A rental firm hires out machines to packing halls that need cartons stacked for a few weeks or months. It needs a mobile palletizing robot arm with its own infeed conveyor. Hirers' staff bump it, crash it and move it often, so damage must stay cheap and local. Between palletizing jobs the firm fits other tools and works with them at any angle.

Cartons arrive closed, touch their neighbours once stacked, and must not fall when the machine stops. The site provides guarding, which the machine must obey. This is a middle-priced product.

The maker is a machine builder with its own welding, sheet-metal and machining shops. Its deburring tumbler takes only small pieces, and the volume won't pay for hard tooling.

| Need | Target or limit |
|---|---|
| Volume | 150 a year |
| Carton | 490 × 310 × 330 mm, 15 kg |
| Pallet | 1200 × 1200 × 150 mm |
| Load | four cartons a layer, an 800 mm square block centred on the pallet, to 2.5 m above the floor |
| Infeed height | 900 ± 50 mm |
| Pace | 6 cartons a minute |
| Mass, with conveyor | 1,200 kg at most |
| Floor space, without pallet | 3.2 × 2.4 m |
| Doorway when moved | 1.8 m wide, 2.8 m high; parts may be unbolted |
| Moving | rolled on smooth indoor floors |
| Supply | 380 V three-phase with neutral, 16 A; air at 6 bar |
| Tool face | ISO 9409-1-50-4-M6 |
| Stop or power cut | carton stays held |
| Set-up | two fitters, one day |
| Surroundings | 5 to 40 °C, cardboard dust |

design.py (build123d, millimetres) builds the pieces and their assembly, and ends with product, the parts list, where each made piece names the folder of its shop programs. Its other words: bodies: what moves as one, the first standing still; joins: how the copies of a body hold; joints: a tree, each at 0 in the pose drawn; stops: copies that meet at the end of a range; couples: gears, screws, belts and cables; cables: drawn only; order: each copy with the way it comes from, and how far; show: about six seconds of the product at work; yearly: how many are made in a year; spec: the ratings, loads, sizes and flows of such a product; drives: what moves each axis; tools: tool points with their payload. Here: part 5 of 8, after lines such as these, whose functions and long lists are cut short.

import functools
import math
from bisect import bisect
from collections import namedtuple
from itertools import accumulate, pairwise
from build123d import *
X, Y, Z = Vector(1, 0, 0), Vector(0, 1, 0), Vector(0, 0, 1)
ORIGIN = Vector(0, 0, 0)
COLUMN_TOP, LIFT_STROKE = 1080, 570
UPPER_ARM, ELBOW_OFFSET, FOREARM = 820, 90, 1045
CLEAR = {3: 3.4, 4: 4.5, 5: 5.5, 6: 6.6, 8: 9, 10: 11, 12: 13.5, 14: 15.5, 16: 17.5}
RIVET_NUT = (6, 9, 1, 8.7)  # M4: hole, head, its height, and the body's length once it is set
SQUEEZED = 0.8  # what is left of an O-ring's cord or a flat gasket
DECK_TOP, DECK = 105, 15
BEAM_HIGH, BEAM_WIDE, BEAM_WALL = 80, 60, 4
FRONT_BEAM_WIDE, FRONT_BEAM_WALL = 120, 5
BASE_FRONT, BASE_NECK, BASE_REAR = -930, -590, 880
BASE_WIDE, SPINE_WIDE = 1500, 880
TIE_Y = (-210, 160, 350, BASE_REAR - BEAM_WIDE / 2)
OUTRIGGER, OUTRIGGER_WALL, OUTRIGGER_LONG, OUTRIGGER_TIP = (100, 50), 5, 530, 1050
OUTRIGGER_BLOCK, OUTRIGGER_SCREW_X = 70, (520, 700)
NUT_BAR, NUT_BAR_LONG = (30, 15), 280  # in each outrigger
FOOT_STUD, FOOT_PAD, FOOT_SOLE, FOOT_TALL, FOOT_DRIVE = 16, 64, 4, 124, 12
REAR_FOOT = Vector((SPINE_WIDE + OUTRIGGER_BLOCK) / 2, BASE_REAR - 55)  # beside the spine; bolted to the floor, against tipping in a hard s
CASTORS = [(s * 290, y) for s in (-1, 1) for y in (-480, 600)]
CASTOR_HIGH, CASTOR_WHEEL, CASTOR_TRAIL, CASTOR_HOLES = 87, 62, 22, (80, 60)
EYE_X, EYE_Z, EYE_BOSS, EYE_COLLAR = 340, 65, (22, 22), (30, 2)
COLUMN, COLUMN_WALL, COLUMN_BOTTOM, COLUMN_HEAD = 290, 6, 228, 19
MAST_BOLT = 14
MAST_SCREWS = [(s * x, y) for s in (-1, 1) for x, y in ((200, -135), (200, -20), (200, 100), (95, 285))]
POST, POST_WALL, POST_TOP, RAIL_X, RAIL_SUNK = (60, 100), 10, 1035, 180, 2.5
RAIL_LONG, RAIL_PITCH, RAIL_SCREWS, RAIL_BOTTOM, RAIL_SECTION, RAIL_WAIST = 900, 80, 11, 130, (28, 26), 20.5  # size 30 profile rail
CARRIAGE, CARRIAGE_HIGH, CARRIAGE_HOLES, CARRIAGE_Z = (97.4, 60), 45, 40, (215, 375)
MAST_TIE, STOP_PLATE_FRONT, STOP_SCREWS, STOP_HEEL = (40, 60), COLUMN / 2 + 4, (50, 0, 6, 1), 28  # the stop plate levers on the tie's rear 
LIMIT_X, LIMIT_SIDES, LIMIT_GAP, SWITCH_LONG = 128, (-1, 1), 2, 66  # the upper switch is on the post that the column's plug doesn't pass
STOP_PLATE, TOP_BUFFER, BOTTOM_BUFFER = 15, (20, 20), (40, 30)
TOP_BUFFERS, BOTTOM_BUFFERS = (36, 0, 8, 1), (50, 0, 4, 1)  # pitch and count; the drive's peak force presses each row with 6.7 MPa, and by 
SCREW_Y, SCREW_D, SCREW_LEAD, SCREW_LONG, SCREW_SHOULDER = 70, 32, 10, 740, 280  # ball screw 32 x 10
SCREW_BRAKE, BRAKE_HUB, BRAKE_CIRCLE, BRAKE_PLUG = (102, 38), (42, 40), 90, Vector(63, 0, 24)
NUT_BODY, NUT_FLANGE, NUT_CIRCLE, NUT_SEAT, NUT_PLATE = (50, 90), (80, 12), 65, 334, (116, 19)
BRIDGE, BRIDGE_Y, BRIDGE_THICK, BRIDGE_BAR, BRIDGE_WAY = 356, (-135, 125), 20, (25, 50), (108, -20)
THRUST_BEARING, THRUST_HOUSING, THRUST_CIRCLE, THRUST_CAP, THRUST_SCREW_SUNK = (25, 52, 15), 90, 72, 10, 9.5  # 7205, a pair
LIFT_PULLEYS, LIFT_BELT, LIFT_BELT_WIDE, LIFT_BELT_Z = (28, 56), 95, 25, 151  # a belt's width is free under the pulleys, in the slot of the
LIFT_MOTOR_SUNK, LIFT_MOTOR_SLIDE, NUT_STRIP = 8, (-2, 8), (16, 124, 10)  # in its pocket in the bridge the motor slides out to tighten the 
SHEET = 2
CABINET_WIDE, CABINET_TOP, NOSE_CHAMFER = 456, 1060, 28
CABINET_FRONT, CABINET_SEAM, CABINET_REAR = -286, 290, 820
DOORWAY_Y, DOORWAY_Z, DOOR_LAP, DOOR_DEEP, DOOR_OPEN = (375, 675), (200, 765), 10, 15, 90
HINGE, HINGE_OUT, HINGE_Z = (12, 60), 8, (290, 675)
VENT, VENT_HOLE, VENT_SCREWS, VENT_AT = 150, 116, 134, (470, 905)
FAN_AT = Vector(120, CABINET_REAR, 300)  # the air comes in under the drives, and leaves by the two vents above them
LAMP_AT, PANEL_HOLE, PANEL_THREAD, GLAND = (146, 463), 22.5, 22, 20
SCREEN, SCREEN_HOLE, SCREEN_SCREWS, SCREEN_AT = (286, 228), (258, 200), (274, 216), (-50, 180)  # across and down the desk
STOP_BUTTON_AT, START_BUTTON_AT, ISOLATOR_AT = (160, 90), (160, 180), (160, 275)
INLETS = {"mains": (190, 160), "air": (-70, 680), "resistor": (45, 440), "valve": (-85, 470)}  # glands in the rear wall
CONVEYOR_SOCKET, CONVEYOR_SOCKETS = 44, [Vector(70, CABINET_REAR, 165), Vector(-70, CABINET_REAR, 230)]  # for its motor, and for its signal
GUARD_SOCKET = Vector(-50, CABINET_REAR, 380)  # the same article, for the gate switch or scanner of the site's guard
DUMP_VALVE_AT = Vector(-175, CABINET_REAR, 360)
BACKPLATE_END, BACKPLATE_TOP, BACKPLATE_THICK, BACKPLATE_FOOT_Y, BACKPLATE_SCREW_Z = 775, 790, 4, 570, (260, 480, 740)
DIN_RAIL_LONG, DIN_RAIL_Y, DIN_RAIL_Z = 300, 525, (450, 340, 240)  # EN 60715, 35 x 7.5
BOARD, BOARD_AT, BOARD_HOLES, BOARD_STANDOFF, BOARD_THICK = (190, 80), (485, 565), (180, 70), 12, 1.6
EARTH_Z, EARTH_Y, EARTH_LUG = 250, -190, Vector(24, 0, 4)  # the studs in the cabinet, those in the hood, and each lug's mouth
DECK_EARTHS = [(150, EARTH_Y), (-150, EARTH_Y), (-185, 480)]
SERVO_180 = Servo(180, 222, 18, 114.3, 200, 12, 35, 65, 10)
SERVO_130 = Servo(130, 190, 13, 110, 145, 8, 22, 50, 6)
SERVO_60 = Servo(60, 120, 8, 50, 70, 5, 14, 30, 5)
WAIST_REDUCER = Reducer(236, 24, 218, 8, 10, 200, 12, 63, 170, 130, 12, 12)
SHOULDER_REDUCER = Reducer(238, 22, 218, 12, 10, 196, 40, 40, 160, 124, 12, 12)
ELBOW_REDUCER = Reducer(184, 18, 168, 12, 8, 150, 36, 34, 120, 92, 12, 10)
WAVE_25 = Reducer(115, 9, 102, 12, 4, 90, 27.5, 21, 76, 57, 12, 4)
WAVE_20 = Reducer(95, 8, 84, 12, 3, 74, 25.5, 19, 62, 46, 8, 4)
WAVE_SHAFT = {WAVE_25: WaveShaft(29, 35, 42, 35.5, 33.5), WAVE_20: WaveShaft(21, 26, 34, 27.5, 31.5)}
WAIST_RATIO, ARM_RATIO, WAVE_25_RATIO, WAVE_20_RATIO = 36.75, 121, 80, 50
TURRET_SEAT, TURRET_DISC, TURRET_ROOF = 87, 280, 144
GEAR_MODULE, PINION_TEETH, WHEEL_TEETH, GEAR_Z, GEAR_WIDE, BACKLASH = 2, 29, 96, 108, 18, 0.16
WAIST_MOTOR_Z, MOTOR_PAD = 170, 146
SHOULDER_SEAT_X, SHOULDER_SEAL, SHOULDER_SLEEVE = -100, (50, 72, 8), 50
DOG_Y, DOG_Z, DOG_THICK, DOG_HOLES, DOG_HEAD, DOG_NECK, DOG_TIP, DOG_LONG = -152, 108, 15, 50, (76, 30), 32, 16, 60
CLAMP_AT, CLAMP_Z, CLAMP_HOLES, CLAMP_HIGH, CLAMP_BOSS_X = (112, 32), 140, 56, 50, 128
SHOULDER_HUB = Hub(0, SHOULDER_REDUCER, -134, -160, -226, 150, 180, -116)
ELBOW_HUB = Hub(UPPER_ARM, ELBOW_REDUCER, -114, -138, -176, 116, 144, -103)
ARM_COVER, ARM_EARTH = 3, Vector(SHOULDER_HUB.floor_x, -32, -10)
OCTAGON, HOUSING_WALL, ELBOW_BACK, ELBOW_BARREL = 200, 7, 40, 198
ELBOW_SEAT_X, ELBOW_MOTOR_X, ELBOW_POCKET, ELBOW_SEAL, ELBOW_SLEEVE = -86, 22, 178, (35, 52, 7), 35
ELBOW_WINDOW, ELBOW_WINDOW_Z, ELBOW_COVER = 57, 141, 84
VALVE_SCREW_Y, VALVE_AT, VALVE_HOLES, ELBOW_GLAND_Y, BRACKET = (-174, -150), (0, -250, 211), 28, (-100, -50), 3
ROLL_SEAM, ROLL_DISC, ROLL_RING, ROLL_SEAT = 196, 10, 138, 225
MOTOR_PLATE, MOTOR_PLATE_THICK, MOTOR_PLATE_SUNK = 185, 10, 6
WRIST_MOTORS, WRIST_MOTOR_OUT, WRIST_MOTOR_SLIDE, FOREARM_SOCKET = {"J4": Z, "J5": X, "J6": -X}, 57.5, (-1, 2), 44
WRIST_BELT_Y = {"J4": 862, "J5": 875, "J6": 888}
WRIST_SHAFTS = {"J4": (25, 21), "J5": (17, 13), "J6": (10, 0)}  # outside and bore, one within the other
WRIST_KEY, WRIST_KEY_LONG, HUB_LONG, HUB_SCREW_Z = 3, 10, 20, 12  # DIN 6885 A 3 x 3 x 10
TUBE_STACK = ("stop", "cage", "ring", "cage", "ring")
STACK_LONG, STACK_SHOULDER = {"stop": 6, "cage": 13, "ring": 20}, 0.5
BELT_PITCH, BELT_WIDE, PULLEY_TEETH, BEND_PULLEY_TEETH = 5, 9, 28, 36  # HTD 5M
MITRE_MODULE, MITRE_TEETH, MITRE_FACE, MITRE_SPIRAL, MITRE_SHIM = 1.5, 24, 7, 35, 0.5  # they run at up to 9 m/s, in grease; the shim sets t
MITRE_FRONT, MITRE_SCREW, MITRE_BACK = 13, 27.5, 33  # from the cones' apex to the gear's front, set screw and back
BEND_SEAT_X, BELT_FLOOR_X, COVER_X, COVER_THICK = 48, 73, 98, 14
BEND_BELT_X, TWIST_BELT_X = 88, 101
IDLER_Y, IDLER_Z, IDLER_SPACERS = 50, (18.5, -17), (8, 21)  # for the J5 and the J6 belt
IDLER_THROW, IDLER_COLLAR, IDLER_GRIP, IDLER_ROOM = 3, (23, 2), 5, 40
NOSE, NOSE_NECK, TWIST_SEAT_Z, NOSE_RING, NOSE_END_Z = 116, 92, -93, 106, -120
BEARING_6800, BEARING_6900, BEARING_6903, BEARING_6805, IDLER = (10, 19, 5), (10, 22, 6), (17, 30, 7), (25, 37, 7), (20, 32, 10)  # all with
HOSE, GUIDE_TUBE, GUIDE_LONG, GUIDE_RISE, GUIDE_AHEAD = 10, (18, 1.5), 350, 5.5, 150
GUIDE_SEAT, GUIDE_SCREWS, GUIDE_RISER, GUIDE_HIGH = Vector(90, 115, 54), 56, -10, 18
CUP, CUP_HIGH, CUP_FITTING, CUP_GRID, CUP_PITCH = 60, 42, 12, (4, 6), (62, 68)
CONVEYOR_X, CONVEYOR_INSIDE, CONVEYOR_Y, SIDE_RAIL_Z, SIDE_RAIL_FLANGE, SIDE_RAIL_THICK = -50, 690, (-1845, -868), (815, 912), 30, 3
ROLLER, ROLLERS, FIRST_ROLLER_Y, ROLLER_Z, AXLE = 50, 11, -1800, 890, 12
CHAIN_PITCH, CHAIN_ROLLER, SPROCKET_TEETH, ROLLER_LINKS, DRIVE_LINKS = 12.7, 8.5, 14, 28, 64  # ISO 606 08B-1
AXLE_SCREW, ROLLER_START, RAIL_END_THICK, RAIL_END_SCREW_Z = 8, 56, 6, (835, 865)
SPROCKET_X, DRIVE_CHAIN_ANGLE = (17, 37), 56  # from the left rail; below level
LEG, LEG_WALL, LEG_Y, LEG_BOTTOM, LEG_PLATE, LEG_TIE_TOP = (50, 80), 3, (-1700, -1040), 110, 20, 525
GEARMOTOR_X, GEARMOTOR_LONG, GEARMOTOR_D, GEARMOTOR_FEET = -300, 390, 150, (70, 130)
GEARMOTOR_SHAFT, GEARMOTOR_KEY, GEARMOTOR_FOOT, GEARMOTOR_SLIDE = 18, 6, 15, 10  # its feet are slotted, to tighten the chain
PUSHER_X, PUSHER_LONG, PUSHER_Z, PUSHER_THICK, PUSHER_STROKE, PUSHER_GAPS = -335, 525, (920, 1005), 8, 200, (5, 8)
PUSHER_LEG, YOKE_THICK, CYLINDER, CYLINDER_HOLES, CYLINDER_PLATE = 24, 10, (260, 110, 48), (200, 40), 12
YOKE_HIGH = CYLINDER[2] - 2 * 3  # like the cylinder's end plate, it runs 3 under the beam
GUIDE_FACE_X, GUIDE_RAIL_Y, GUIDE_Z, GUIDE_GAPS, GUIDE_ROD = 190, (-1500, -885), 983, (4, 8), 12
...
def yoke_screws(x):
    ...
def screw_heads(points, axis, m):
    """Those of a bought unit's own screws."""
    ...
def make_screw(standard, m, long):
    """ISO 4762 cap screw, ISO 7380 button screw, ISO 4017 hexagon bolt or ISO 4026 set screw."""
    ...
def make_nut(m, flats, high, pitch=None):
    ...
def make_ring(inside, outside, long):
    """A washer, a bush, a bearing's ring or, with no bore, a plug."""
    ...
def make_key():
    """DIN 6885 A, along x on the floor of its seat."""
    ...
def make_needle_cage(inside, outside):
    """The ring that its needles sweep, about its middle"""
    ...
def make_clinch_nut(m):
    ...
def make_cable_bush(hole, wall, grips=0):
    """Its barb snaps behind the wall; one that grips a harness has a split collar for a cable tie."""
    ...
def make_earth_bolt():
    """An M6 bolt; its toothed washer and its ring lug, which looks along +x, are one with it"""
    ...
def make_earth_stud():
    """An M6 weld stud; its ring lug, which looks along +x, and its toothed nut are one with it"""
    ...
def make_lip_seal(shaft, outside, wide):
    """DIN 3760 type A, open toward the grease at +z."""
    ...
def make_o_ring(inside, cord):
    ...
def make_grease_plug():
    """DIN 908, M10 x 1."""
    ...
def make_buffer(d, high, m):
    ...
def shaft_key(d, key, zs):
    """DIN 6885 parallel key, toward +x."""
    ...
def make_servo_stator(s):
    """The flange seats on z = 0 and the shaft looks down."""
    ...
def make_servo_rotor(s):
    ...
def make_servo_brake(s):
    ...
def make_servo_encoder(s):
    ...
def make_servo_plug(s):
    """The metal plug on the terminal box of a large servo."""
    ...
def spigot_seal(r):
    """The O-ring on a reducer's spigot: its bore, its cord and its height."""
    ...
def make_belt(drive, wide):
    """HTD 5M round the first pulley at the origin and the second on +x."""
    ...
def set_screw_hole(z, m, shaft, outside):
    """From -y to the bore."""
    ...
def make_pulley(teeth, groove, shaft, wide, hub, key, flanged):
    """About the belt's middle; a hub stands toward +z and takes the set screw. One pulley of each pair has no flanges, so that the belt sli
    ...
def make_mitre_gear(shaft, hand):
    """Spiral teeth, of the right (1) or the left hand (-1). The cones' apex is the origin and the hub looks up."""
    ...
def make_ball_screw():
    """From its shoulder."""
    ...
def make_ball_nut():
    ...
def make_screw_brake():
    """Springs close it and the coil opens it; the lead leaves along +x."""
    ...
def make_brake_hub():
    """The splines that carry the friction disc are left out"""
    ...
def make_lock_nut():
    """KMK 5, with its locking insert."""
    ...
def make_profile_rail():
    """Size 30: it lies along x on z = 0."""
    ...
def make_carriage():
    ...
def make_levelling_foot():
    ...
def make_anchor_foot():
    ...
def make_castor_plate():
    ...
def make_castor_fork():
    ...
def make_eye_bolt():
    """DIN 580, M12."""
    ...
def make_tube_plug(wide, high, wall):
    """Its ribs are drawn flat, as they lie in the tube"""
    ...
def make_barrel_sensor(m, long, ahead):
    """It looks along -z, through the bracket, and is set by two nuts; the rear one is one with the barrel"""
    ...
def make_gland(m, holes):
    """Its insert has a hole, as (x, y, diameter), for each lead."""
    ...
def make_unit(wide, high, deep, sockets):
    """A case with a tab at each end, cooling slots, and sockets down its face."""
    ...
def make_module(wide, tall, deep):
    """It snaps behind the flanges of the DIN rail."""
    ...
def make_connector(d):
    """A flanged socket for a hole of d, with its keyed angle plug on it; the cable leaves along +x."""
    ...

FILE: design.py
@piece
def make_bellows_cup():
    """On its spigot; the lip looks up."""
    r, top = CUP / 2, CUP_FITTING + CUP_HIGH
    outside = [(10, CUP_FITTING), (10, CUP_FITTING + 8), (r - 3, top - 24), (r - 3, top - 22), (15, top - 13), (r, top - 1), (r, top)]
    inside = [(r - 2, top), (12, top - 13), (r - 7, top - 23), (6, CUP_FITTING + 10), (6, CUP_FITTING)]
    with BuildPart() as cup:
        revolved(outside + inside)
    return cup.part


# ======== Bought parts: conveyor


def sprocket(z):
    """ISO 606 08B, with a gap on +y."""
    with BuildSketch(Plane.XY.offset(z)) as teeth:
        Circle(SPROCKET_R + 2.4)
        with PolarLocations(SPROCKET_R + 3, SPROCKET_TEETH, start_angle=90):
            SlotCenterToCenter(6, CHAIN_ROLLER + 0.1, mode=Mode.SUBTRACT)
    extrude(teeth.sketch, 3.5, both=True)


@piece
def make_roller():
    """z runs from the left rail's web."""
    with BuildPart() as roller:
        revolved([(AXLE / 2 + 0.05, 6), (20, 6), (20, ROLLER_START), (ROLLER / 2, ROLLER_START), (ROLLER / 2, CONVEYOR_INSIDE - 8), (ROLLER / 2 - 2, CONVEYOR_INSIDE - 6),
                  (AXLE / 2 + 0.05, CONVEYOR_INSIDE - 6), (AXLE / 2 + 0.05, CONVEYOR_INSIDE - 24), (ROLLER / 2 - 1.5, CONVEYOR_INSIDE - 24), (ROLLER / 2 - 1.5, ROLLER_START + 16),
                  (AXLE / 2 + 0.05, ROLLER_START + 16)])
        for z in SPROCKET_X:
            sprocket(z)
    return roller.part


@piece
def make_roller_axle():
    with BuildPart() as axle:
        rod(ORIGIN, Z, AXLE, CONVEYOR_INSIDE)
        for z, way in ((0, -Z), (CONVEYOR_INSIDE, Z)):
            rod(Z * z, -way, AXLE + 4, 5.9)
            tap([Z * z], way, AXLE_SCREW, 16)
    return axle.part


@piece
def make_chain(links, shift=0):
    """08B-1 round two like sprockets, the first at the origin and the second on +x."""
    straight, bend = (links - SPROCKET_TEETH) / 2, SPROCKET_TEETH / 2
    span, pins = straight * CHAIN_PITCH, []
    for k in range(links):
        way, t = (1, -1)[int((k + shift) % links // (links / 2))], (k + shift) % (links / 2)
        turn = max(t - straight, 0) * math.pi / bend
        pins.append((span / 2 + way * (min(t, straight) * CHAIN_PITCH - span / 2 + SPROCKET_R * math.sin(turn)), way * SPROCKET_R * math.cos(turn)))
    with BuildPart() as chain:
        with BuildSketch(Plane.XY.offset(4), Plane.XY.offset(-7)):
            with Locations((span / 2, 0)):
                SlotCenterToCenter(span, 2 * SPROCKET_R + 11.6)
                SlotCenterToCenter(span, 2 * SPROCKET_R - 11.6, mode=Mode.SUBTRACT)
        extrude(amount=3)
        with Locations(*pins):
            Cylinder(CHAIN_ROLLER / 2, 17)
    return chain.part


@piece
def make_gearmotor():
    """Foot-mounted, along x from its gear head's face."""
    r, foot = GEARMOTOR_D / 2, SHELF_TOP - GEARMOTOR_AXIS.Z
    with BuildPart() as motor:
        with BuildSketch(Plane.YZ.offset(110)):
            Circle(r - 8)
            with PolarLocations(r - 6, 28):
                Rectangle(12, 4)
        extrude(amount=170)
        revolved([(0, 0), (40, 0), (54, 20), (54, 100), (r, 100), (r, 110), (0, 110)], axis=X)
        revolved([(0, 280), (r + 2, 280), (r + 2, GEARMOTOR_LONG - 20), (r - 14, GEARMOTOR_LONG), (0, GEARMOTOR_LONG)], axis=X)
        hexagon((60, 0, 52), Z, 17, 10)  # the oil plug
        screw_heads(ring(X * 100, X, 2 * r - 20, 4), -X, 6)
        block((10, 100), about(100), (foot, 0))
        slab(Plane.XY.offset(foot), (0, 100), about(GEARMOTOR_FEET[1] + 30), GEARMOTOR_FOOT, 6)
        block((150, 240), (r - 12, r + 40), about(80))
        with Locations(at(X * GEARMOTOR_LONG, X)):
            with GridLocations(14, 14, 6, 6):
                Box(8, 8, 6, mode=Mode.SUBTRACT)
        rod(ORIGIN, X, GEARMOTOR_SHAFT + 0.1, 60, Mode.SUBTRACT)
        slots(grid((50, 0, foot + GEARMOTOR_FOOT), Z, *GEARMOTOR_FEET), Z, CLEAR[8], GEARMOTOR_SLIDE, GEARMOTOR_FOOT)
    return motor.part


@piece
def make_gearmotor_shaft():
    """Along z, from the sprocket's middle."""
    with BuildPart() as shaft:
        rod(Z * -6, Z, GEARMOTOR_SHAFT, GEARMOTOR_X - LEFT_WEB_X - SPROCKET_X[1] + 64)
        shaft_key(GEARMOTOR_SHAFT, GEARMOTOR_KEY, (-3, 27))
    return shaft.part


@piece
def make_drive_sprocket():
    with BuildPart() as wheel:
        sprocket(0)
        rod(Z * 3.5, Z, 40, 24)
        rod(Z * -4, Z, GEARMOTOR_SHAFT, 40, Mode.SUBTRACT)
        keyway(GEARMOTOR_SHAFT, GEARMOTOR_KEY, (-4, 36))
        set_screw_hole(19, 6, GEARMOTOR_SHAFT, 20)
    return wheel.part


@piece
def make_cylinder_body():
    """A guided air cylinder along x, from its front face."""
    with BuildPart() as cylinder:
        block((0, CYLINDER[0]), about(CYLINDER[1]), about(CYLINDER[2]))
        rod(X * 15, X, 25.1, PUSHER_STROKE + 20, Mode.SUBTRACT)
        rod(ORIGIN, X, 12.1, 15, Mode.SUBTRACT)
        for side in (-1, 1):
            rod(Y * (side * 40), X, 16.06, CYLINDER[0], Mode.SUBTRACT)
        drill(grid((CYLINDER[0] / 2, 0, CYLINDER[2] / 2), Z, *CYLINDER_HOLES), Z, CLEAR[6], CYLINDER[2])
    return cylinder.part


@piece
def make_cylinder_rods():
    face = -PUSHER_STROKE - CYLINDER_PLATE
    with BuildPart() as rods:
        block((face, -PUSHER_STROKE), about(CYLINDER[1] - 4), about(YOKE_HIGH))
        rod(X * -PUSHER_STROKE, X, 12, PUSHER_STROKE + 15)
        rod(X * 15, X, 25, 20)
        for side in (-1, 1):
            rod((-PUSHER_STROKE, side * 40, 0), X, 16, PUSHER_STROKE + 130)
        tap(shifted(yoke_screws(face), Vector(0, -PUSHER_Y, -CYLINDER_Z)), -X, 6, CYLINDER_PLATE, blind=False)
    return rods.part


@piece
def make_guide_profile():
    """From the guide's face and its middle height."""
    with BuildPart() as profile:
        block((6, 12), GUIDE_RAIL_Y, about(24))
        block((12, 22), GUIDE_RAIL_Y, about(18))
        tap([(22, y, 0) for y in GUIDE_BRACKET_Y], X, 8, 10)
    return profile.part


@piece
def make_guide_strip():
    with BuildPart() as strip:
        with BuildSketch(Plane.XZ.offset(-GUIDE_RAIL_Y[0])):
            half = [(0, 15), (17, 15), (17, 12.6), (12, 11.3), (12, 12), (6, 12)]
            Polygon(*half, *[(x, -z) for x, z in half[::-1]], align=None)
        extrude(amount=GUIDE_RAIL_Y[1] - GUIDE_RAIL_Y[0], dir=Y)
    return strip.part


@piece
def make_guide_rod():
    with BuildPart() as bar:
        rod(ORIGIN, Z, GUIDE_ROD, 210)
        stud(ORIGIN, -Z, 8, 9)
    return bar.part


@piece
def make_guide_bracket():
    """From the right rail's web; it reaches round the rail's upper flange."""
    web, inner, outer, top = SIDE_RAIL_THICK, SIDE_RAIL_FLANGE + 2, SIDE_RAIL_FLANGE + 32, GUIDE_Z + 18
    with BuildPart() as bracket:
        with BuildSketch(Plane.XZ):
            Polygon((web, SIDE_RAIL_Z[0] + 9), (web + 16, SIDE_RAIL_Z[0] + 9), (outer, 890), (outer, top), (inner, top), (inner, 900), (web, 900), align=None)
        extrude(amount=20, both=True)
        drill([(outer, 0, GUIDE_Z)], X, GUIDE_ROD + 0.1, outer - inner)
        tap([(GUIDE_CLAMP_X, 0, top)], Z, 8, 13, blind=False)
        counterbore([(web + 9, 0, z) for z in GUIDE_BRACKET_Z], X, 6, 9, 50)
    return bracket.part


@piece
def make_star_knob():
    """Its stud's tip is the origin."""
    with BuildPart() as knob:
        stud(ORIGIN, Z, 8, 18)
        rod(Z * 18, Z, 18, 10)
        with BuildSketch(Plane.XY.offset(28)):
            Circle(20)
            with PolarLocations(24, 7):
                Circle(7, mode=Mode.SUBTRACT)
        extrude(amount=12)
    return knob.part


@piece
def make_junction_box():
    with BuildPart() as box:
        slab(Plane.XY, about(BOX[0]), about(BOX[1]), BOX[2], 6)
        slab(Plane.XZ.offset(BOX[1] / 2), about(BOX[0] - 6), (6, BOX[2] - 6), 6, 8)
        screw_heads(grid((0, -BOX[1] / 2 - 6, BOX[2] / 2), Y, BOX[0] - 22, BOX[2] - 28), -Y, 5)
        for x in BOX_GLANDS:
            hexagon((x, 0, BOX[2]), Z, *BOX_GLAND)
        slab(Plane.XY, about(BOX[0] + 32), about(20), 4, 4)
        drill(grid(Z * 4, Z, BOX[0] + 16, 0, 2, 1), Z, CLEAR[5], 4)
    return box.part


@piece
def make_cable_clip():
    """The cables lie along x, under its sprung tongue."""
    long, wide, high = CLIP
    with BuildPart() as clip:
        slab(Plane.YZ.offset(-long / 2), about(wide), (0, high), long, 3)
        block(about(long), about(wide - 5), (2.5, high - 2.5), Mode.SUBTRACT)
        block(about(long), (0, wide), (2.5, 6), Mode.SUBTRACT)
    return clip.part


# ======== What it works on


@piece
def make_pallet():
    with BuildPart() as pallet:
        slab(Plane.XY, about(PALLET), about(PALLET), PALLET_HIGH, 30)
        for side in (-1, 1):
            block(about(PALLET), about(330, side * 250), (22, 105), Mode.SUBTRACT)
            block(about(330, side * 250), about(PALLET), (0, 105), Mode.SUBTRACT)
        with Locations(Z * PALLET_HIGH):
            with GridLocations(95, 95, 12, 12):
                Box(70, 70, 30, align=HIGH, mode=Mode.SUBTRACT)
    return pallet.part


@piece
def make_carton():
    with BuildPart() as carton:
        Box(CARTON[0] - 2, CARTON[1] - 2, CARTON[2], align=LOW)
        chamfer(carton.edges(), 3)
        block(about(CARTON[0] - 12), about(CARTON[1] - 12), (5, CARTON[2] - 5), Mode.SUBTRACT)
    return carton.part


def stack():
    """Four cartons to a layer in a pinwheel, each layer the mirror of the one below."""
    long, wide, high = CARTON
    return [Pos(*PALLET_AT, PALLET_HIGH + layer * high) * Rot(0, 0, turn) * Pos((-1) ** layer * wide / 2, -long / 2, 0) for layer in range(LAYERS) for turn in (0, 90, 180, 270)]


# ======== Assembly. Each line places the copies of one piece and notes what it is, what carries it and the way it comes in.
# A piece that goes in at several steps has a line for each, with its use after a colon.

PIECES, BODIES, COPIES, STEPS = {}, {"frame": []}, {}, []
HERE, WITH_LAST, WOUND = [Pos()], "with the piece before it", "wound"

ORANGE, BLACK, WHITE, YELLOW = "#f26a16 paint", "#1b1c1e paint", "#e6e3d6 paint", "#e39a1c paint"
MOTOR_BLACK, DARK, GREY, RED, BRIGHT = "#26282c paint", "black plastic", "#b9bcc0 plastic", "#d4173a plastic", "bare steel"
S235, SHEET_STEEL, C45, ALUMINIUM, A356, STAINLESS = "mild steel S235", "steel DC01", "steel C45", "aluminium 6061-T6", "aluminium A356", "stainless steel 304"
SHAFT_STEEL, BEARING_STEEL, NBR = "hardened shaft steel", "bearing steel 100Cr6", "rubber NBR"


def on(frame, points, axis=Z, toward=None):
    return [frame * at(p, axis, toward) for p in points]


def upright(points, axis):
    """On a wall that looks along the axis, with y up."""
    return on(Pos(), points, axis, Z.cross(axis))


def outward(frame, points, axis):
    """With x pointing away from the frame's own axis."""
    return [frame * at(p, axis, (p - axis * p.dot(axis)).normalized()) for p in points]


def each_side(place):
    return [place, Rot(0, 0, 180) * place]


def within(places, *local):
    return [place * inner for place in places for inner in local]


def fit(name, entry, body, shape, places, way, travel):
    """The way is given in the piece's own frame; a list of ways is a path. Copies that come from one side go in at one step."""
    kind = name.partition(":")[0]
    first = 1 + sum(len(COPIES[line]) for line in COPIES if line.partition(":")[0] == kind)
    PIECES[kind], COPIES[name] = entry, {f"{kind}-{k}": place * shape for k, place in enumerate(places, first)}
    earlier, steps = [step for step in STEPS if step["of"] == STEPS[-1]["of"]], {}
    for k, (copy, place) in enumerate(zip(COPIES[name], places)):
        BODIES.setdefault(body if isinstance(body, str) else body[k * len(body) // len(places)], []).append(copy)
        turn = lambda v: [round(c, 4) for c in (place * Pos(v)).position - place.position]
        if way is WITH_LAST:
            leaders = list(COPIES[earlier[0]["of"]])
            next(step for step in earlier if leaders[k * len(leaders) // len(places)] in step["put"])["put"].append(copy)
            continue
        move = {"in_place": WOUND} if way is WOUND else {"path": list(map(turn, way))} if isinstance(way, list) else {"from": turn(way), "travel": travel}
        steps.setdefault(str(move), {"of": name, "put": [], **move})["put"].append(copy)
    STEPS.extend(steps.values())
    return list(COPIES[name].values())


def made(name, material, finish, body, places, way=Z, travel=200):
    folder = name.lower().replace(" ", "_")
    return fit(name, {"folder": folder, "material": material, "finish": finish}, body, globals()[f"make_{folder}"](), places, way, travel)


def bought(name, sold_as, shape, finish, grams, body, places, way=Z, travel=60, **more):
    threads = [{"male": cut.kind == "stud", "d": cut.sizes["d"], "pitch": cut.sizes["pitch"], "from": list(p), "to": list(p - cut.axis * cut.sizes["deep"])}
               for cut in shape.cuts if cut.kind in ("tap", "stud") for p in cut.points]
    return fit(name, {"bought": sold_as, "finish": finish, "grams": grams, **({"threads": threads} if threads else {}), **more}, body, shape, places, way, travel)


def standard(name, sold_as, shape, body, places, way=Z, travel=30):
    return fit(name, {"bought": sold_as}, body, shape, places, way, travel)


def screws(name, m, long, body, places, kind="ISO4762", way=Z, finish="blackened steel"):
    """Cap screws are of class 12.9 and button screws of 10.9. Those of the lift, arm and gripper get threadlocker, which is not listed as a join"""
    return fit(name, {"bought": f"{kind} M{m}x{long}", "finish": finish}, body, make_screw(kind, m, long), places, way, long + 2)


def buttons(name, m, long, body, places):
    return screws(name, m, long, body, places, "ISO7380", finish="zinc steel")

def set_screws(name, m, long, body, hubs, shaft, z=0, travel=60):
    """Each from -y onto the shaft in its hub."""
    return screws(name, m, long, body, within(hubs, at((0, -shaft / 2 - long, z), -Y)), "ISO4026", [Z * travel])


def keys(name, body, hubs, axis, z=0):
    """In a shaft of that axis's size, toward -y of each hub."""
    places = within(hubs, at((0, -key_floor(WRIST_SHAFTS[axis][0]), z), -Y, Z))
    return bought(name, f"parallel key DIN 6885 A {WRIST_KEY} x {WRIST_KEY} x {WRIST_KEY_LONG}", make_key(), BRIGHT, 0.66, body, places, Z, 5, material=C45)


def key_screws(name, m, long, body, hubs, axis, z=0, travel=60):
    """Each presses its key into the seat, and holds the hub endwise."""
    return set_screws(name, m, long, body, hubs, 2 * (key_floor(WRIST_SHAFTS[axis][0]) + WRIST_KEY), z, travel)


def shims(name, axis, body, gears, way=-Z):
    d = WRIST_SHAFTS[axis][0]
    return bought(name, f"shim ring {d} x {d + 3} x {MITRE_SHIM}", make_ring(d + 0.1, d + 3, MITRE_SHIM), BRIGHT, round(d / 50, 2), body, within(gears, Pos(0, 0, MITRE_BACK - MITRE_SHIM)), way, 30, material=C45)


def inner_rings(name, number, sizes, body, places, way=Z, travel=30):
    d, outside, wide = sizes
    return standard(name, f"BEARING {number}", make_ring(d, d + 0.32 * (outside - d), wide), body, places, way, travel)


def outer_rings(name, number, sizes, body, places):
    d, outside, wide = sizes
    return standard(name, f"BEARING {number}", make_ring(d + 0.32 * (outside - d) + 0.5, outside, wide), body, places, WITH_LAST)


def lip_seal(name, sizes, body, places, way):
    return bought(name, "rotary shaft seal {} x {} x {}, type A, nbr".format(*sizes), make_lip_seal(*sizes), "black rubber", round(sizes[1] * sizes[2] / 16), body, places, way, 30, material=NBR)


SERVOS = {SERVO_180: ("AC servo motor 180 frame, 2.9 kW, 18.6 N m, 4500 rpm at most, 380 V 10.5 A, with 24 V brake and absolute encoder", 17000),
          SERVO_130: ("AC servo motor 130 frame, 1.8 kW, 11.5 N m, 4500 rpm at most, 380 V 5.9 A, with 24 V brake and absolute encoder", 9500),
          SERVO_60: ("AC servo motor 60 frame, 400 W, 1.27 N m, 6000 rpm at most, 220 V 2.8 A, with 24 V brake and absolute encoder, flange holes tapped M5", 1700)}
SERVO_PARTS = {"stator": (make_servo_stator, MOTOR_BLACK, 0.615), "rotor": (make_servo_rotor, BRIGHT, 0.22), "brake": (make_servo_brake, MOTOR_BLACK, 0.13), "encoder": (make_servo_encoder, DARK, 0.03),
               "plug": (make_servo_plug, "nickel", 0.005)}
REDUCERS = {WAIST_REDUCER: (f"hollow cycloidal reducer {WAIST_RATIO}:1, 980 N m, with main bearings for a tilt of 2450 N m, 4900 N m in an emergency stop", 19500), SHOULDER_REDUCER: (f"cycloidal reducer {ARM_RATIO}:1, 1600 N m, with main bearings", 21000),
            ELBOW_REDUCER: (f"cycloidal reducer {ARM_RATIO}:1, 600 N m, with main bearings", 9000), WAVE_25: (f"hollow strain wave reducer size 25, {WAVE_25_RATIO}:1, 82 N m, with crossed roller bearing", 2050),
            WAVE_20: (f"hollow strain wave reducer size 20, {WAVE_20_RATIO}:1, 33 N m, with crossed roller bearing", 1330)}


def servo(name, s, body, places, travel=90):
    """One part of a servo, told by the last word of its name."""
    make, finish, share = SERVO_PARTS[name.partition(":")[0].split()[-1]]
    return bought(name, SERVOS[s][0], make(s), finish, round(SERVOS[s][1] * share), body, places, Z if make is make_servo_stator else WITH_LAST, travel)


def reducer(name, r, shape, share, body, places, travel=None):
    """One part of a reducer; the case leads the others in."""
    return bought(name, REDUCERS[r][0], shape, ORANGE if travel and r.body > 100 else BRIGHT, round(REDUCERS[r][1] * share), body, places, Z if travel else WITH_LAST, travel)


def reducer_seal(name, r, body, places):
    inside, cord, z = spigot_seal(r)
    return bought(name, REDUCERS[r][0], make_o_ring(inside, cord), "black rubber", round(inside * cord ** 2 / 330, 1), body, within(places, Pos(0, 0, z)), WITH_LAST, material=NBR)


def case_screws(r, places, raised=0):
    return within(places, *on(Pos(), ring(Z * (r.thick + raised), Z, r.circle, r.count)))


def output_screws(r, places, grip):
    return within(places, *on(Pos(), ring(Z * (r.out_z + grip), Z, r.out_circle, r.out_count)))


def flange_screws(s, places):
    return within(places, *on(Pos(), servo_holes(s, Z * s.flange, Z)))


def pulleys(name, teeth, groove, shaft, body, places, way=Z, wide=BELT_WIDE, hub=0, key=WRIST_KEY, flanged=True):
    sold_as = f"timing pulley HTD 5M, {teeth} teeth, {wide} wide, {'two' if flanged else 'no'} flanges, bored {shaft} with keyway {key}" + f", hub {hub} long" * bool(hub)
    return bought(name, sold_as, make_pulley(teeth, round(groove, 2), shaft, wide, hub, key, flanged), "aluminium", round(teeth ** 2 * (wide + 3) / 200 + hub), body, places, way, 50, material=ALUMINIUM)


def belts(name, drive, body, places, wide=BELT_WIDE):
    return bought(name, f"timing belt HTD {drive.teeth * BELT_PITCH}-5M-{wide}", make_belt(drive, wide), "black rubber", round(drive.teeth * wide / 48), body, places, WOUND, material="rubber")


def mitre_gears(name, axis, hand, body, places, way=-Z):
    shaft = WRIST_SHAFTS[axis][0]
    sold_as = f"spiral mitre gear module {MITRE_MODULE}, {MITRE_TEETH} teeth, {'right' if hand > 0 else 'left'} hand, hardened and ground, bored {shaft} with keyway {WRIST_KEY}"
    return bought(name, sold_as, make_mitre_gear(shaft, hand), BRIGHT, 65, body, places, way, 40, material=C45)


def at_units(unit):
    return upright(unit_seats(unit), unit.looks)


def units(name, sold_as, unit, finish, grams):
    return bought(name, sold_as, make_unit(unit.wide, unit.high, unit.deep, len(unit.sockets)), finish, grams, "frame", at_units(unit))


def at_modules(module):
    return upright([(-BACKPLATE_THICK / 2, y, DIN_RAIL_Z[module.rail]) for y in module.places], -X)


def modules(name, sold_as, module, finish, grams):
    return bought(name, sold_as, make_module(module.wide, module.high, module.deep), finish, grams, "frame", at_modules(module), material="PA6 V0")


def buffers(name, sizes, m, body, places):
    return bought(name, "polyurethane buffer {} x {}, 90 Shore A, with M{} stud".format(*sizes, m), make_buffer(*sizes, m), "black rubber", round(sizes[0] ** 2 * sizes[1] / 700), body, places, Z, 16, material="rubber")


def anchor_feet(name, places):
    return bought(name, "levelling foot M16 x 120 with hexagons at base and top, and anchor plate, 800 kg", make_anchor_foot(), "zinc steel", 600, "frame", places, -Z, 140, material=S235)


def lock_nuts(name, m, pitch, flats, high, body, places, travel=45):
    return bought(name, f"hex lock nut M{m}x{pitch}", make_nut(m, flats, high, pitch), "nickel", round(flats * high / 14), body, places, Z, travel, material="brass")


def clinch_nuts(name, m, places, body="frame"):
    return standard(name, f"CLINCH M{m}", make_clinch_nut(m), body, places, travel=5)


def cable_bushes(name, hole, wall, body, places, grips=0):
    return bought(name, f"nylon snap bush for a hole of {hole} in a wall of {wall}" + f", split, with strain relief for {grips}" * bool(grips), make_cable_bush(hole, wall, grips), DARK,
                  round(hole * (wall + 9 + grips / 2) / 180), body, places, Z, wall + 6, material="PA6")


def glands(name, m, holes, body, places):
    return bought(name, f"cable gland M{m}x1.5 with an insert for " + " and ".join(str(d) for *_, d in holes), make_gland(m, holes), "nickel", round(m * m / 11), body, places, material="brass")


def connectors(name, carries, d, body, places):
    return bought(name, f"keyed round connector {d}, flanged socket and angle plug, 630 V, {carries}", make_connector(d), "nickel", round(d ** 3 / 450), body, places, Z, 20, material=ALUMINIUM)


def proximity_switches(name, ahead, places):
    return bought(name, "inductive proximity switch M12, range 4 mm, 24 V, PNP", make_barrel_sensor(12, SWITCH_LONG, ahead), "nickel", 45, "frame", places, Z, 50)


def vent_fixings(vents, out, axis):
    """At the corners of each vent, so far outside the wall."""
    return within(vents, *on(Pos(), grid(Z * out, Z, VENT_SCREWS, VENT_SCREWS), axis))


def screen_fixings(out, axis):
    return on(ON_DESK, grid((*SCREEN_AT, out), Z, *SCREEN_SCREWS), axis)


def earth_studs(name, body, places):
    return bought(name, "earthing stud M6 with ring lug and toothed nut", make_earth_stud(), "zinc steel", 8, body, places, Z, 5, material=S235)


def earth_bolts(name, body, places):
    return bought(name, "earthing bolt M6 x 12 with ring lug and toothed washer", make_earth_bolt(), "zinc steel", 7, body, places, Z, 12, material=S235)


def o_rings(name, sizes, body, places, way=Z):
    """Each stands on the face that squeezes it, and looks toward its recess."""
    return standard(name, "ORING {}x{}".format(*sizes), make_o_ring(*sizes), body, within(places, Pos(0, 0, SQUEEZED * sizes[1] / 2)), way)


def bonded_seals(name, body, places):
    return bought(name, "bonded seal M8, 8.7 x 14 x 1, nitrile", make_ring(8.7, 14, 1), "zinc steel", 0.6, body, places, material=S235)


def grease_plugs(name, body, frame, plugs):
    return bought(name, "screw plug DIN 908 M10x1", make_grease_plug(), "zinc steel", 7, body, [frame * at(*plug) for plug in plugs], Z, 20)


def spacers(name, long, body, places):
    return bought(name, f"aluminium round spacer M5 x {long}, plain, outside 10", make_ring(5.3, 10, long), "aluminium", round(0.15 * long, 1), body, places, material=ALUMINIUM)


def in_tube(tube, kind):
    """The middle of each stop, ring or needle cage in a wrist tube, with z outward. The stop lies on the raceway's shoulder, and the rings are bonded."""
    return [ON_FOREARM * at(Y * end - out * (sum(map(STACK_LONG.get, TUBE_STACK[k:])) - STACK_LONG[kind] / 2), out)
            for end, out in zip(SHAFT_ENDS[tube], (-Y, Y)) for k, part in enumerate(TUBE_STACK) if part == kind]


def needle_cages(name, inner, outer, body):
    inside, outside = WRIST_SHAFTS[inner][0], WRIST_SHAFTS[outer][1]
    return bought(name, f"needle roller bearing cage K {inside} x {outside} x {STACK_LONG['cage']}", make_needle_cage(inside, outside), BRIGHT, round((outside ** 2 - inside ** 2) / 24), body, in_tube(outer, "cage"), Z, 100)


# ---- Places that several lines share
FLOOR = Pos()
FEET = level([(s * (OUTRIGGER_TIP - OUTRIGGER_BLOCK / 2), FRONT_BEAM_Y) for s in (-1, 1)], 0)
OUTRIGGERS = [Pos(0, FRONT_BEAM_Y, OUTRIGGER_Z) * side for side in each_side(Pos())]
REAR_FEET = [at((s * REAR_FOOT.X, REAR_FOOT.Y), Z, X * s) for s in (1, -1)]
AT_CASTORS = on(FLOOR, level(CASTORS, DECK_UNDER))
AT_RAILS = on(FLOOR, [(s * RAIL_X, RAIL_SEAT, RAIL_BOTTOM + RAIL_LONG / 2) for s in (-1, 1)], -Y, Z)
AT_LIMITS = [at((side * (RAIL_X - POST[0] / 2), RAIL_SEAT, z), Z * -side, X * -side) for z, side in zip(LIMIT_Z, LIMIT_SIDES)]
LIMIT_SEATS = [Vector(side * LIMIT_X, RAIL_SEAT, z) for z, side in zip(LIMIT_Z, LIMIT_SIDES)]
AT_THRUST = [Pos(0, SCREW_Y, THRUST_FLOOR + k * THRUST_BEARING[2]) for k in (0, 1)]
AT_LIFT_MOTOR = on(FLOOR, [(0, LIFT_MOTOR_Y, BRIDGE_TOP - LIFT_MOTOR_SUNK)], Z, -Y)
AT_LIFT_ENCODER, AT_SCREW_BRAKE = within(AT_LIFT_MOTOR, Rot(0, 0, 120)), [Pos(0, SCREW_Y, THRUST_TOP + THRUST_CAP)]
AT_COUNT_SWITCH, AT_SCREW_END = on(FLOOR, count_switch(BRIDGE_TOP)), [at((0, SCREW_Y, 2 * LIFT_BELT_Z - COUNT_Z + SHEET), -Z)]
AT_COLUMN_SOCKET = [at(COLUMN_SOCKET, Y, COLUMN_PLUG_WAY)]
AT_LIFT_PULLEYS = on(FLOOR, [(0, y, LIFT_BELT_Z) for y in (LIFT_MOTOR_Y, SCREW_Y)], Z, Y)
AT_BOARD = upright([(-BACKPLATE_THICK / 2 - BOARD_STANDOFF + BACKPLATE_THICK, *BOARD_AT)], -X)
AT_HINGES = within(ON_DOORS, *[Pos(0, 0, z - DOOR_Z) for z in HINGE_Z])
AT_LOCKS = within(ON_DOORS, at((LOCK_X, DOOR_DEEP / 2, 0), Y, -X))
AT_VENTS, AT_FAN = [place for s in (1, -1) for place in upright([(s * CABINET_WIDE / 2, *VENT_AT)], X * s)], upright([FAN_AT], Y)
AT_DUMP_VALVE, AT_CONVEYOR_SOCKETS, AT_GUARD_SOCKET = upright([DUMP_VALVE_AT], Y), upright(CONVEYOR_SOCKETS, Y), upright([GUARD_SOCKET], Y)
AT_LAMP, AT_STOP, AT_START, AT_ISOLATOR = [Pos(*LAMP_AT, CABINET_TOP)], *([ON_DESK * Pos(*p)] for p in (STOP_BUTTON_AT, START_BUTTON_AT, ISOLATOR_AT))
AT_INLETS = upright([(x, CABINET_REAR, z) for x, z in INLETS.values()], Y)
BEHIND_PANEL, UNDER_PANEL = Pos(0, 0, -SHEET), at(Z * -SHEET, -Z)
AT_EARTH = {"deck": [at(p, Z, way) for p, way in zip(level(DECK_EARTHS, DECK_TOP), (X, -X, X))], "hood": [at((-150, BULKHEAD_Y, EARTH_Z - 50), Y, X)],
            "console": [at((s * WALL_X, y, EARTH_Z), X * -s, Y * way) for s, y, way in ((1, 730, -1), (-1, 335, 1), (-1, 730, -1))],
            "panel": [at((s * WALL_X, EARTH_Y, EARTH_Z), X * -s, -Z) for s in (1, -1)], "door": within(ON_DOORS, at((90, DOOR_DEEP / 2 - SHEET, EARTH_Z - DOOR_Z), -Y, -X)),
            "column": [at(COLUMN_EARTH, Y, -X)], "upper arm": [ON_ARM * at(ARM_EARTH, -X, Z)], "conveyor": [at((BOX_AT[0] - 80, BOX_AT[1] + 75, SHELF_TOP))]}
AT_WAIST, AT_WAIST_MOTOR = on(ON_TURRET, [Z * TURRET_SEAT], -Z), on(ON_TURRET, [(0, WAIST_MOTOR_Y, WAIST_MOTOR_Z)], Z, -Y)
AT_PINION = on(ON_TURRET, [(0, WAIST_MOTOR_Y, GEAR_Z - 1)], Z, Y)
AT_SHOULDER, AT_SHOULDER_MOTOR = on(ON_TURRET, [SHOULDER + X * SHOULDER_SEAT_X], -X), on(ON_TURRET, [SHOULDER], X)
AT_ELBOW, AT_ELBOW_MOTOR = on(ON_ELBOW, [X * ELBOW_SEAT_X], -X), on(ON_ELBOW, [X * ELBOW_MOTOR_X], X)
AT_SHAFT_ENDS = [within(motor, at(Z * (-s.shaft_long - 10), -Z)) for motor, s in ((AT_SHOULDER_MOTOR, SERVO_180), (AT_ELBOW_MOTOR, SERVO_130))]
AT_BELT_COVER, AT_GLANDS = on(ON_ELBOW, [BELT_COVER_SEAT], -X), on(ON_ELBOW, [(0, y, ELBOW_TOP) for y in ELBOW_GLAND_Y])
AT_DOG = on(ON_TURRET, [(0, DOG_Y, DOG_Z)], -Y)
AT_DOG_SCREWS = within(AT_DOG, *on(Pos(), grid(Z * DOG_THICK, Z, DOG_HOLES, 0, 2, 1)))
AT_CLAMPS = [ON_TURRET * at((s * CLAMP_AT[0], CLAMP_AT[1], CLAMP_Z), Z, X * s) for s in (-1, 1)]
AT_COVERS = [ON_ARM * at((SHOULDER_HUB.cover_x, 0, 0), -X), ON_ARM * at((ELBOW_HUB.cover_x, 0, UPPER_ARM), -X), ON_ELBOW * at((0, ELBOW_BACK, ELBOW_WINDOW_Z), Y, X - Z)]
AT_CONDUITS = [cover * Pos(0, 0, ARM_COVER) * Rot(0, 0, turn) for cover, turn in zip(AT_COVERS, (65, 0, 180))]
AT_ROLL, AT_BEND, AT_TWIST = on(ON_FOREARM, [Y * ROLL_SEAT], -Y), on(ON_FOREARM, [X * BEND_SEAT_X], -X), on(ON_WRIST, [Z * TWIST_SEAT_Z], -Z)
AT_ROLL_HUB, AT_ROLL_DISC = on(ON_FOREARM, [Y * (ROLL_SEAT + WAVE_SHAFT[WAVE_25].long)], Y, -Z), on(ON_FOREARM, [Y * (ROLL_SEAT - WAVE_25.out_z)], -Y)
AT_SHAFT = {axis: [ON_FOREARM * Pos(0, sum(ends) / 2, 0)] for axis, ends in SHAFT_ENDS.items()}
AT_MOTOR_PLATE = on(ON_FOREARM, [Y * MOTOR_PLATE_Y], Y)
AT_FOREARM_SOCKET = within(AT_MOTOR_PLATE, at((0, WRIST_MOTOR_OUT, MOTOR_PLATE_THICK), Z, -Y))
AT_WRIST_MOTORS = [ON_FOREARM * at(wrist_motor_face(axis), -Y, -out) for axis, out in WRIST_MOTORS.items()]
AT_MOTOR_PULLEY = {axis: [motor * Pos(0, 0, wrist_motor_face(axis).Y - WRIST_BELT_Y[axis])] for axis, motor in zip(WRIST_MOTORS, AT_WRIST_MOTORS)}
AT_SHAFT_PULLEY = {axis: on(ON_FOREARM, [Y * y], -Y) for axis, y in WRIST_BELT_Y.items()}
AT_MITRE = {axis: on(ON_FOREARM, [Y * y], Y, -X) for axis, y in CROSS_SHAFT_Y.items()}
AT_CARTRIDGES = on(ON_FOREARM, [Y * y for y in CROSS_SHAFT_Y.values()], X)
AT_THROUGH_GEAR, AT_STUB_GEAR, ALONG_BEND = on(ON_WRIST, [ORIGIN], -X, -Y), on(ON_WRIST, [ORIGIN], -Z, Y), on(ON_WRIST, [ORIGIN], X)
AT_CROSS_PULLEYS = [AT_CARTRIDGES[0] * Pos(0, 0, BEND_BELT_X), AT_CARTRIDGES[1] * Pos(0, 0, TWIST_BELT_X)]
AT_BEND_PULLEY, AT_THROUGH_PULLEY = on(ON_FOREARM, [X * BEND_BELT_X], X), on(ON_WRIST, [X * TWIST_BELT_X], X)
AT_IDLER_SCREWS = [ON_FOREARM * at(screw, X, screw - centre) for screw, centre in zip(IDLER_SCREWS, IDLER_CENTRES)]
AT_IDLER_BUSHES = [screw * Pos(-IDLER_THROW, 0, spacer) for screw, spacer in zip(AT_IDLER_SCREWS, IDLER_SPACERS)]
AT_IDLERS, ON_IDLER_BUSH = within(AT_IDLER_BUSHES, Pos(0, 0, IDLER_COLLAR[1])), Pos(IDLER_THROW, 0, IDLER_GRIP)
AT_VALVES = [ON_ELBOW * Pos(VALVE_AT), at((CONVEYOR_X - LEG_OUT + LEG[0] / 2 + RIVET_NUT[2], PUSHER_VALVE_Y, LEG_TIE_TOP - LEG[1] / 2), X, Z)]
AT_GUIDE = ON_FOREARM * Pos(GUIDE_SEAT + Vector(GUIDE_RISER - BRACKET / 2 - GUIDE_TUBE[0] / 2, 0, GUIDE_HIGH)) * Rot(-GUIDE_RISE, 0, 0) * Pos(0, -GUIDE_AHEAD, 0)
AT_EJECTOR, AT_CUPS = ON_WRIST * Pos(0, 0, LID_TOP), on(ON_WRIST, grid(Z * CUP_PLATE_UNDER, Z, *CUP_PITCH, *CUP_GRID), -Z)
LEGS = grid((CONVEYOR_X, sum(LEG_Y) / 2, 0), Z, 2 * LEG_OUT, LEG_Y[1] - LEG_Y[0])
AT_ROLLERS = on(FLOOR, [(LEFT_WEB_X, y, ROLLER_Z) for y in ROLLER_Y], X)
AT_DRIVE_SPROCKET = on(FLOOR, [(LEFT_WEB_X + SPROCKET_X[1], GEARMOTOR_AXIS.Y, GEARMOTOR_AXIS.Z)], X)
AT_CYLINDER, AT_SENSOR = [Pos(CYLINDER_X, PUSHER_Y, CYLINDER_Z)], [at((LEFT_WEB_X + SENSOR_BACK - SENSOR_PLATE / 2, SENSOR_Y, SENSOR_Z), -X)]
AT_CLIPS = [at((CONVEYOR_X - LEG_OUT, LEG_Y[0] - LEG[1] / 2, CLIP_Z), -Y, Z), *on(FLOOR, [(x, LEG_Y[0] - LEG[0] / 2, LEG_TIE_TOP - LEG[1] / 2) for x in CLIP_X], -Y),
            at((CONVEYOR_X + LEG_OUT, LEG_Y[0] - LEG[1] / 2, CLIP_Z), -Y, Z)]
AT_BRACKETS = [Pos(RIGHT_WEB_X, y, 0) for y in GUIDE_BRACKET_Y]
DOORS, LOCKS, ROLLER_BODIES = ["right door", "left door"], ["right lock", "left lock"], [f"roller {k + 1}" for k in range(ROLLERS)]
SWIVELS, WHEELS = ([f"castor {part} {k + 1}" for k in range(len(CASTORS))] for part in ("fork", "wheel"))
WRIST_ROTORS, CROSS_SHAFTS, IDLERS = ["roll rotor", "bend rotor", "twist rotor"], ["bend cross shaft", "twist cross shaft"], ["bend idler", "twist idler"]
ELBOW_GROOVES, BEND_GROOVES, TWIST_GROOVES, LIFT_GROOVES = map(groove_angles, (ELBOW_DRIVE, BEND_DRIVE, TWIST_DRIVE, LIFT_DRIVE))
MOTOR_HUB = WRIST_BELT_Y["J4"] - MOTOR_PLATE_Y - MOTOR_PLATE_THICK - 0.5
CASTOR, BALL_SCREW = "low swivel castor, top plate 100 x 80, 62 x 36 nylon, 350 kg", f"ball screw and nut {SCREW_D} x {SCREW_LEAD}, thread {SCREW_LONG} long, 47.1 kN"
THRUST_PAIR, HINGES, LOCK = "angular contact ball bearings 7205 B, matched pair", "weld-on drop hinge 12 x 60, 30 kg a pair", "quarter-turn handle lock with friction spring, 22 mm"
STOP_BUTTON, START_BUTTON = "emergency stop 22 mm, two normally closed contacts, 24 V 3 A", "push button 22 mm, normally open, 24 V 3 A"
ISOLATOR, LAMP = "rotary isolator switch, three poles, 400 V 32 A", "LED signal lamp 24 V 2 W"
VALVE, EJECTOR_UNIT = "solenoid valve 5/2, G1/4, 24 V 3 W, with push-in fittings", "multi-stage vacuum ejector, 6 bar, 700 l/min, with silencer"
DUMP_VALVE = "soft-start and dump solenoid valve 3/2, normally closed, G1/4, 24 V 3 W, with silencer"
CUPS, ROLLER_UNIT = "bellows suction cup 60 mm, 1.5 folds, silicone, G1/4 male with ball check valve, 95 N", "conveyor roller 50 x 690 with double sprocket 08B x 14 and ball bearings"
GEARMOTOR, AIR_CYLINDER = "helical gear motor 380 V 0.4 kW, 15:1, 38 N m", "guided air cylinder 25 x 200, 6 bar, 245 N"
LEVELLING_FOOT, HOLDING_BRAKE = "levelling foot M16 x 100 with hexagon top, base 64, rubber sole, 800 kg", "spring-applied holding brake 16 N m, 24 V 24 W, hub bored 25 with keyway"
IDLER_BEARING = "ball bearing 63804 2RS, {} x {} x {}".format(*IDLER)
SIDE_GUIDE = "conveyor side guide, aluminium profile with PE wear strip, 615 long"

if __name__ == "__main__":
    assembly = Compound(children=[
        *made("Front beam", S235, BLACK, "frame", [Pos(0, FRONT_BEAM_Y, BEAM_Z)]),  # Front beam
        *made("Eye boss", S235, BLACK, "frame", on(FLOOR, [(EYE_X, BASE_FRONT, EYE_Z)], -Y), Z, 30),  # Eye boss
        *made("End beam", S235, BLACK, "frame", on(FLOOR, grid((0, (BASE_FRONT + FRONT_BEAM_WIDE + BASE_NECK) / 2, BEAM_Z), Z, BASE_WIDE - BEAM_WIDE, 0, 2, 1), Z, Y)),  # End beam
        *made("Short tie", S235, BLACK, "frame", on(FLOOR, grid((0, (BASE_FRONT + FRONT_BEAM_WIDE + BASE_NECK - BEAM_WIDE) / 2, BEAM_Z), Z, SPINE_WIDE - BEAM_WIDE, 0, 2, 1), Z, Y)),  # Short tie
        *made("Neck beam", S235, BLACK, "frame", [Pos(0, BASE_NECK - BEAM_WIDE / 2, BEAM_Z)]),  # Neck beam
        *made("Spine beam", S235, BLACK, "frame", on(FLOOR, grid((0, (BASE_NECK + BASE_REAR) / 2, BEAM_Z), Z, SPINE_WIDE - BEAM_WIDE, 0, 2, 1), Z, Y)),  # Spine beam
        *made("Base tie", S235, BLACK, "frame", [Pos(0, y, BEAM_Z) for y in TIE_Y]),  # Base tie
        *made("Front deck", S235, BLACK, "frame", [Pos(0, 0, DECK_UNDER)]),  # Front deck
        *made("Rear deck", S235, BLACK, "frame", [Pos(0, 0, DECK_UNDER)]),  # Rear deck
        *earth_bolts("Earth bolt: deck", "frame", AT_EARTH["deck"]),  # Earth bolt

        *bought("Tube plug", "ribbed tube plug 60 x 80", make_tube_plug(BEAM_WIDE, BEAM_HIGH, BEAM_WALL), DARK, 22, "frame", on(FLOOR, [(s * (w - BEAM_WIDE) / 2, y, BEAM_Z) for w, y in ((BASE_WIDE, BASE_NECK), (SPINE_WIDE, BASE_REAR)) for s in (-1, 1)], Y), Z, 18, material="LDPE"),  # Tube plug
        *made("Outrigger", S235, BLACK, "frame", within(OUTRIGGERS, Pos(OUTRIGGER_X, 0, 0))),  # Outrigger
        *made("Nut bar", S235, BLACK, "frame", within(OUTRIGGERS, Pos(NUT_BAR_X, 0, OUTRIGGER[1] / 2 - OUTRIGGER_WALL - NUT_BAR[1] / 2)), -X, 300),  # Nut bar
        *made("Outrigger block", S235, BLACK, "frame", within(OUTRIGGERS, Pos(OUTRIGGER_TIP - OUTRIGGER_BLOCK / 2, 0, 0)) + within(REAR_FEET, Pos(0, 0, OUTRIGGER_Z)), X),  # Outrigger block
        *screws("Outrigger screw", 12, 25, "frame", on(FLOOR, [(s * x, FRONT_BEAM_Y, DECK_UNDER) for s in (-1, 1) for x in OUTRIGGER_SCREW_X])),  # Outrigger screw
        *bought("Castor plate", CASTOR, make_castor_plate(), "zinc steel", 520, "frame", AT_CASTORS, -Z, 100),  # Castor plate
        *bought("Castor fork", CASTOR, make_castor_fork(), "zinc steel", 310, SWIVELS, AT_CASTORS, WITH_LAST),  # Castor fork
        *bought("Castor wheel", CASTOR, make_ring(10.1, CASTOR_WHEEL, 36), DARK, 130, WHEELS, within(AT_CASTORS, at(CASTOR_AXLE - X * 18, X)), WITH_LAST, material="PA6"),  # Castor wheel
        *screws("Castor screw", 8, 20, "frame", on(FLOOR, castor_screws(DECK_UNDER - 5), -Z)),  # Castor screw
        *bought("Levelling foot", LEVELLING_FOOT, make_levelling_foot(), "zinc steel", 315, "frame", on(FLOOR, FEET), -Z, 130),  # Levelling foot
        *bought("Foot sole", LEVELLING_FOOT, make_ring(0, FOOT_PAD, FOOT_SOLE), "#d9632f rubber", 15, "frame", on(FLOOR, FEET), WITH_LAST, material="rubber"),  # Foot sole
        *anchor_feet("Anchor foot: base", within(REAR_FEET, Rot(0, 0, 90))),  # Anchor foot
        *standard("Foot nut: base", "ISO4032 M16", make_nut(16, 24, 14.8), "frame", within(on(FLOOR, FEET) + REAR_FEET, Pos(0, 0, OUTRIGGER_Z + OUTRIGGER[1] / 2)), Z, 45),  # Foot nut
        *bought("Eye bolt", "eye bolt DIN580 M12, 340 kg", make_eye_bolt(), "zinc steel", 170, "frame", on(FLOOR, [(EYE_X, BASE_FRONT - EYE_COLLAR[1], EYE_Z)], -Y)),  # Eye bolt

        *made("Mast foot", S235, BLACK, "frame", [Pos(0, 0, DECK_TOP)]),  # Mast foot
        *made("Mast post", S235, BLACK, "frame", [Pos(s * RAIL_X, POST_Y, POST_MIDDLE) for s in (-1, 1)]),  # Mast post
        *made("Mast tie", S235, BLACK, "frame", [Pos(0, MAST_TIE_Y, POST_TOP - MAST_TIE[1] / 2)]),  # Mast tie
        *made("Bridge bar", S235, BLACK, "frame", [Pos(s * BAR_X, BAR_Y, MAST_BASE + BRIDGE_BAR[1] / 2) for s in (-1, 1)]),  # Bridge bar
        *screws("Mast screw", MAST_BOLT, 35, "frame", on(FLOOR, level(MAST_SCREWS, MAST_BASE))),  # Mast screw
        *bought("Profile rail", f"profile rail 30, {RAIL_LONG} long", make_profile_rail(), BRIGHT, 4020, "frame", AT_RAILS, X, 950),  # Profile rail
        *screws("Rail screw", 8, 25, "frame", on(FLOOR, [(s * RAIL_X, RAIL_SEAT - 14, z) for s in (-1, 1) for z in RAIL_SCREW_Z], -Y)),  # Rail screw
        *bought("Carriage", "ball carriage for profile rail 30, 38.7 kN", make_carriage(), BRIGHT, 880, "column", on(FLOOR, [(s * RAIL_X, RAIL_SEAT, z) for z in CARRIAGE_Z for s in (-1, 1)], -Y, Z), X, 900),  # Carriage
        *buffers("Lower buffer", BOTTOM_BUFFER, 8, "frame", on(FLOOR, grid((0, BOTTOM_BUFFER_Y, MAST_BASE), Z, *BOTTOM_BUFFERS))),  # Lower buffer
        *made("Limit bracket", SHEET_STEEL, "zinc steel", "frame", AT_LIMITS, X, 60),  # Limit bracket
        *proximity_switches("Limit switch", LIMIT_AHEAD, on(FLOOR, shifted(LIMIT_SEATS, Y * SHEET), Y)),  # Limit switch
        *lock_nuts("Switch nut: limit", 12, 1, 17, 4, "frame", on(FLOOR, LIMIT_SEATS, -Y)),  # Switch nut
        *screws("Bracket screw: limit", 5, 10, "frame", [at((side * (RAIL_X - POST[0] / 2 - SHEET), y, z), X * -side, Y) for y, z, side in LIMIT_SCREWS], "ISO7380", [Z * 60, X * -120], "zinc steel"),  # Bracket screw
        *made("Column tube", S235, BLACK, "column", [Pos(0, 0, COLUMN_MIDDLE)]),  # Column tube
        *made("Nut plate", S235, BLACK, "column", [Pos(0, 0, NUT_SEAT)], -Z),  # Nut plate
        *made("Saddle", S235, BLACK, "column", HERE, Y),  # Saddle
        *made("Column head", S235, BLACK, "column", [Pos(0, 0, COLUMN_TOP - COLUMN_HEAD)]),  # Column head
        *bought("Ball nut", BALL_SCREW, make_ball_nut(), BRIGHT, 935, "column", [Pos(0, SCREW_Y, NUT_SEAT)], -Z, 800),  # Ball nut
        *bought("Ball screw", BALL_SCREW, make_ball_screw(), BRIGHT, 4660, "lift screw", on(FLOOR, [(0, SCREW_Y, SCREW_SHOULDER)], Z, Y), WITH_LAST),  # Ball screw
        *screws("Nut screw", 8, 30, "column", on(FLOOR, nut_screws((0, SCREW_Y, NUT_SEAT - NUT_FLANGE[1])), -Z)),  # Nut screw
        *made("Thrust cap", C45, "blackened steel", "frame", [Pos(0, SCREW_Y, THRUST_TOP)], -Z),  # Thrust cap
        *bought("Screw brake", HOLDING_BRAKE, make_screw_brake(), "zinc steel", 1600, "frame", AT_SCREW_BRAKE),  # Screw brake
        *bought("Screw brake hub", HOLDING_BRAKE, make_brake_hub(), BRIGHT, 270, "lift screw", within(AT_SCREW_BRAKE, Rot(0, 0, 90)), WITH_LAST),  # Screw brake hub
        *screws("Brake screw", 5, 45, "frame", on(AT_SCREW_BRAKE[0], brake_screws(SCREW_BRAKE[1]))),  # Brake screw
        *made("Thrust spacer", C45, "blackened steel", "lift screw", [Pos(0, SCREW_Y, THRUST_TOP)], -Z),  # Thrust spacer
        *bought("Thrust inner ring", THRUST_PAIR, make_ring(THRUST_BEARING[0], 36, THRUST_BEARING[2]), BRIGHT, 50, "lift screw", AT_THRUST, -Z, 120),  # Thrust inner ring
        *bought("Thrust outer ring", THRUST_PAIR, make_ring(36.5, *THRUST_BEARING[1:]), BRIGHT, 80, "frame", AT_THRUST, WITH_LAST),  # Thrust outer ring
        *bought("Lock nut", "self-locking shaft nut KMK 5, M25x1.5", make_lock_nut(), BRIGHT, 36, "lift screw", [at((0, SCREW_Y, THRUST_FLOOR), -Z)], Z, 80),  # Lock nut
        *made("Thrust housing", C45, "blackened steel", "frame", [Pos(0, SCREW_Y, BRIDGE_TOP)], -Z),  # Thrust housing
        *made("Drive bridge", S235, BLACK, "frame", [Pos(0, 0, BRIDGE_UNDER)]),  # Drive bridge
        *proximity_switches("Count switch", COUNT_AHEAD, AT_COUNT_SWITCH),  # Count switch
        *lock_nuts("Switch nut: count", 12, 1, 17, 4, "frame", within(AT_COUNT_SWITCH, at(Z * -BRIDGE_THICK, -Z))),  # Switch nut
        *servo("Lift stator", SERVO_130, "frame", AT_LIFT_MOTOR),  # Lift stator
        *servo("Lift rotor", SERVO_130, "lift rotor", within(AT_LIFT_MOTOR, Rot(0, 0, 180))),  # Lift rotor
        *servo("Lift brake", SERVO_130, "frame", AT_LIFT_MOTOR),  # Lift brake
        *servo("Lift encoder", SERVO_130, "frame", AT_LIFT_ENCODER),  # Lift encoder
        *servo("Servo plug: lift", SERVO_130, "frame", AT_LIFT_MOTOR),  # Servo plug
        *made("Nut strip", S235, "zinc steel", "frame", on(FLOOR, grid((0, LIFT_MOTOR_Y, BRIDGE_UNDER - NUT_STRIP[2] / 2), Z, SERVO_130.circle / math.sqrt(2), 0, 2, 1)), -Z, 60),  # Nut strip
        *screws("Lift motor screw", 8, 35, "frame", flange_screws(SERVO_130, AT_LIFT_MOTOR)),  # Lift motor screw
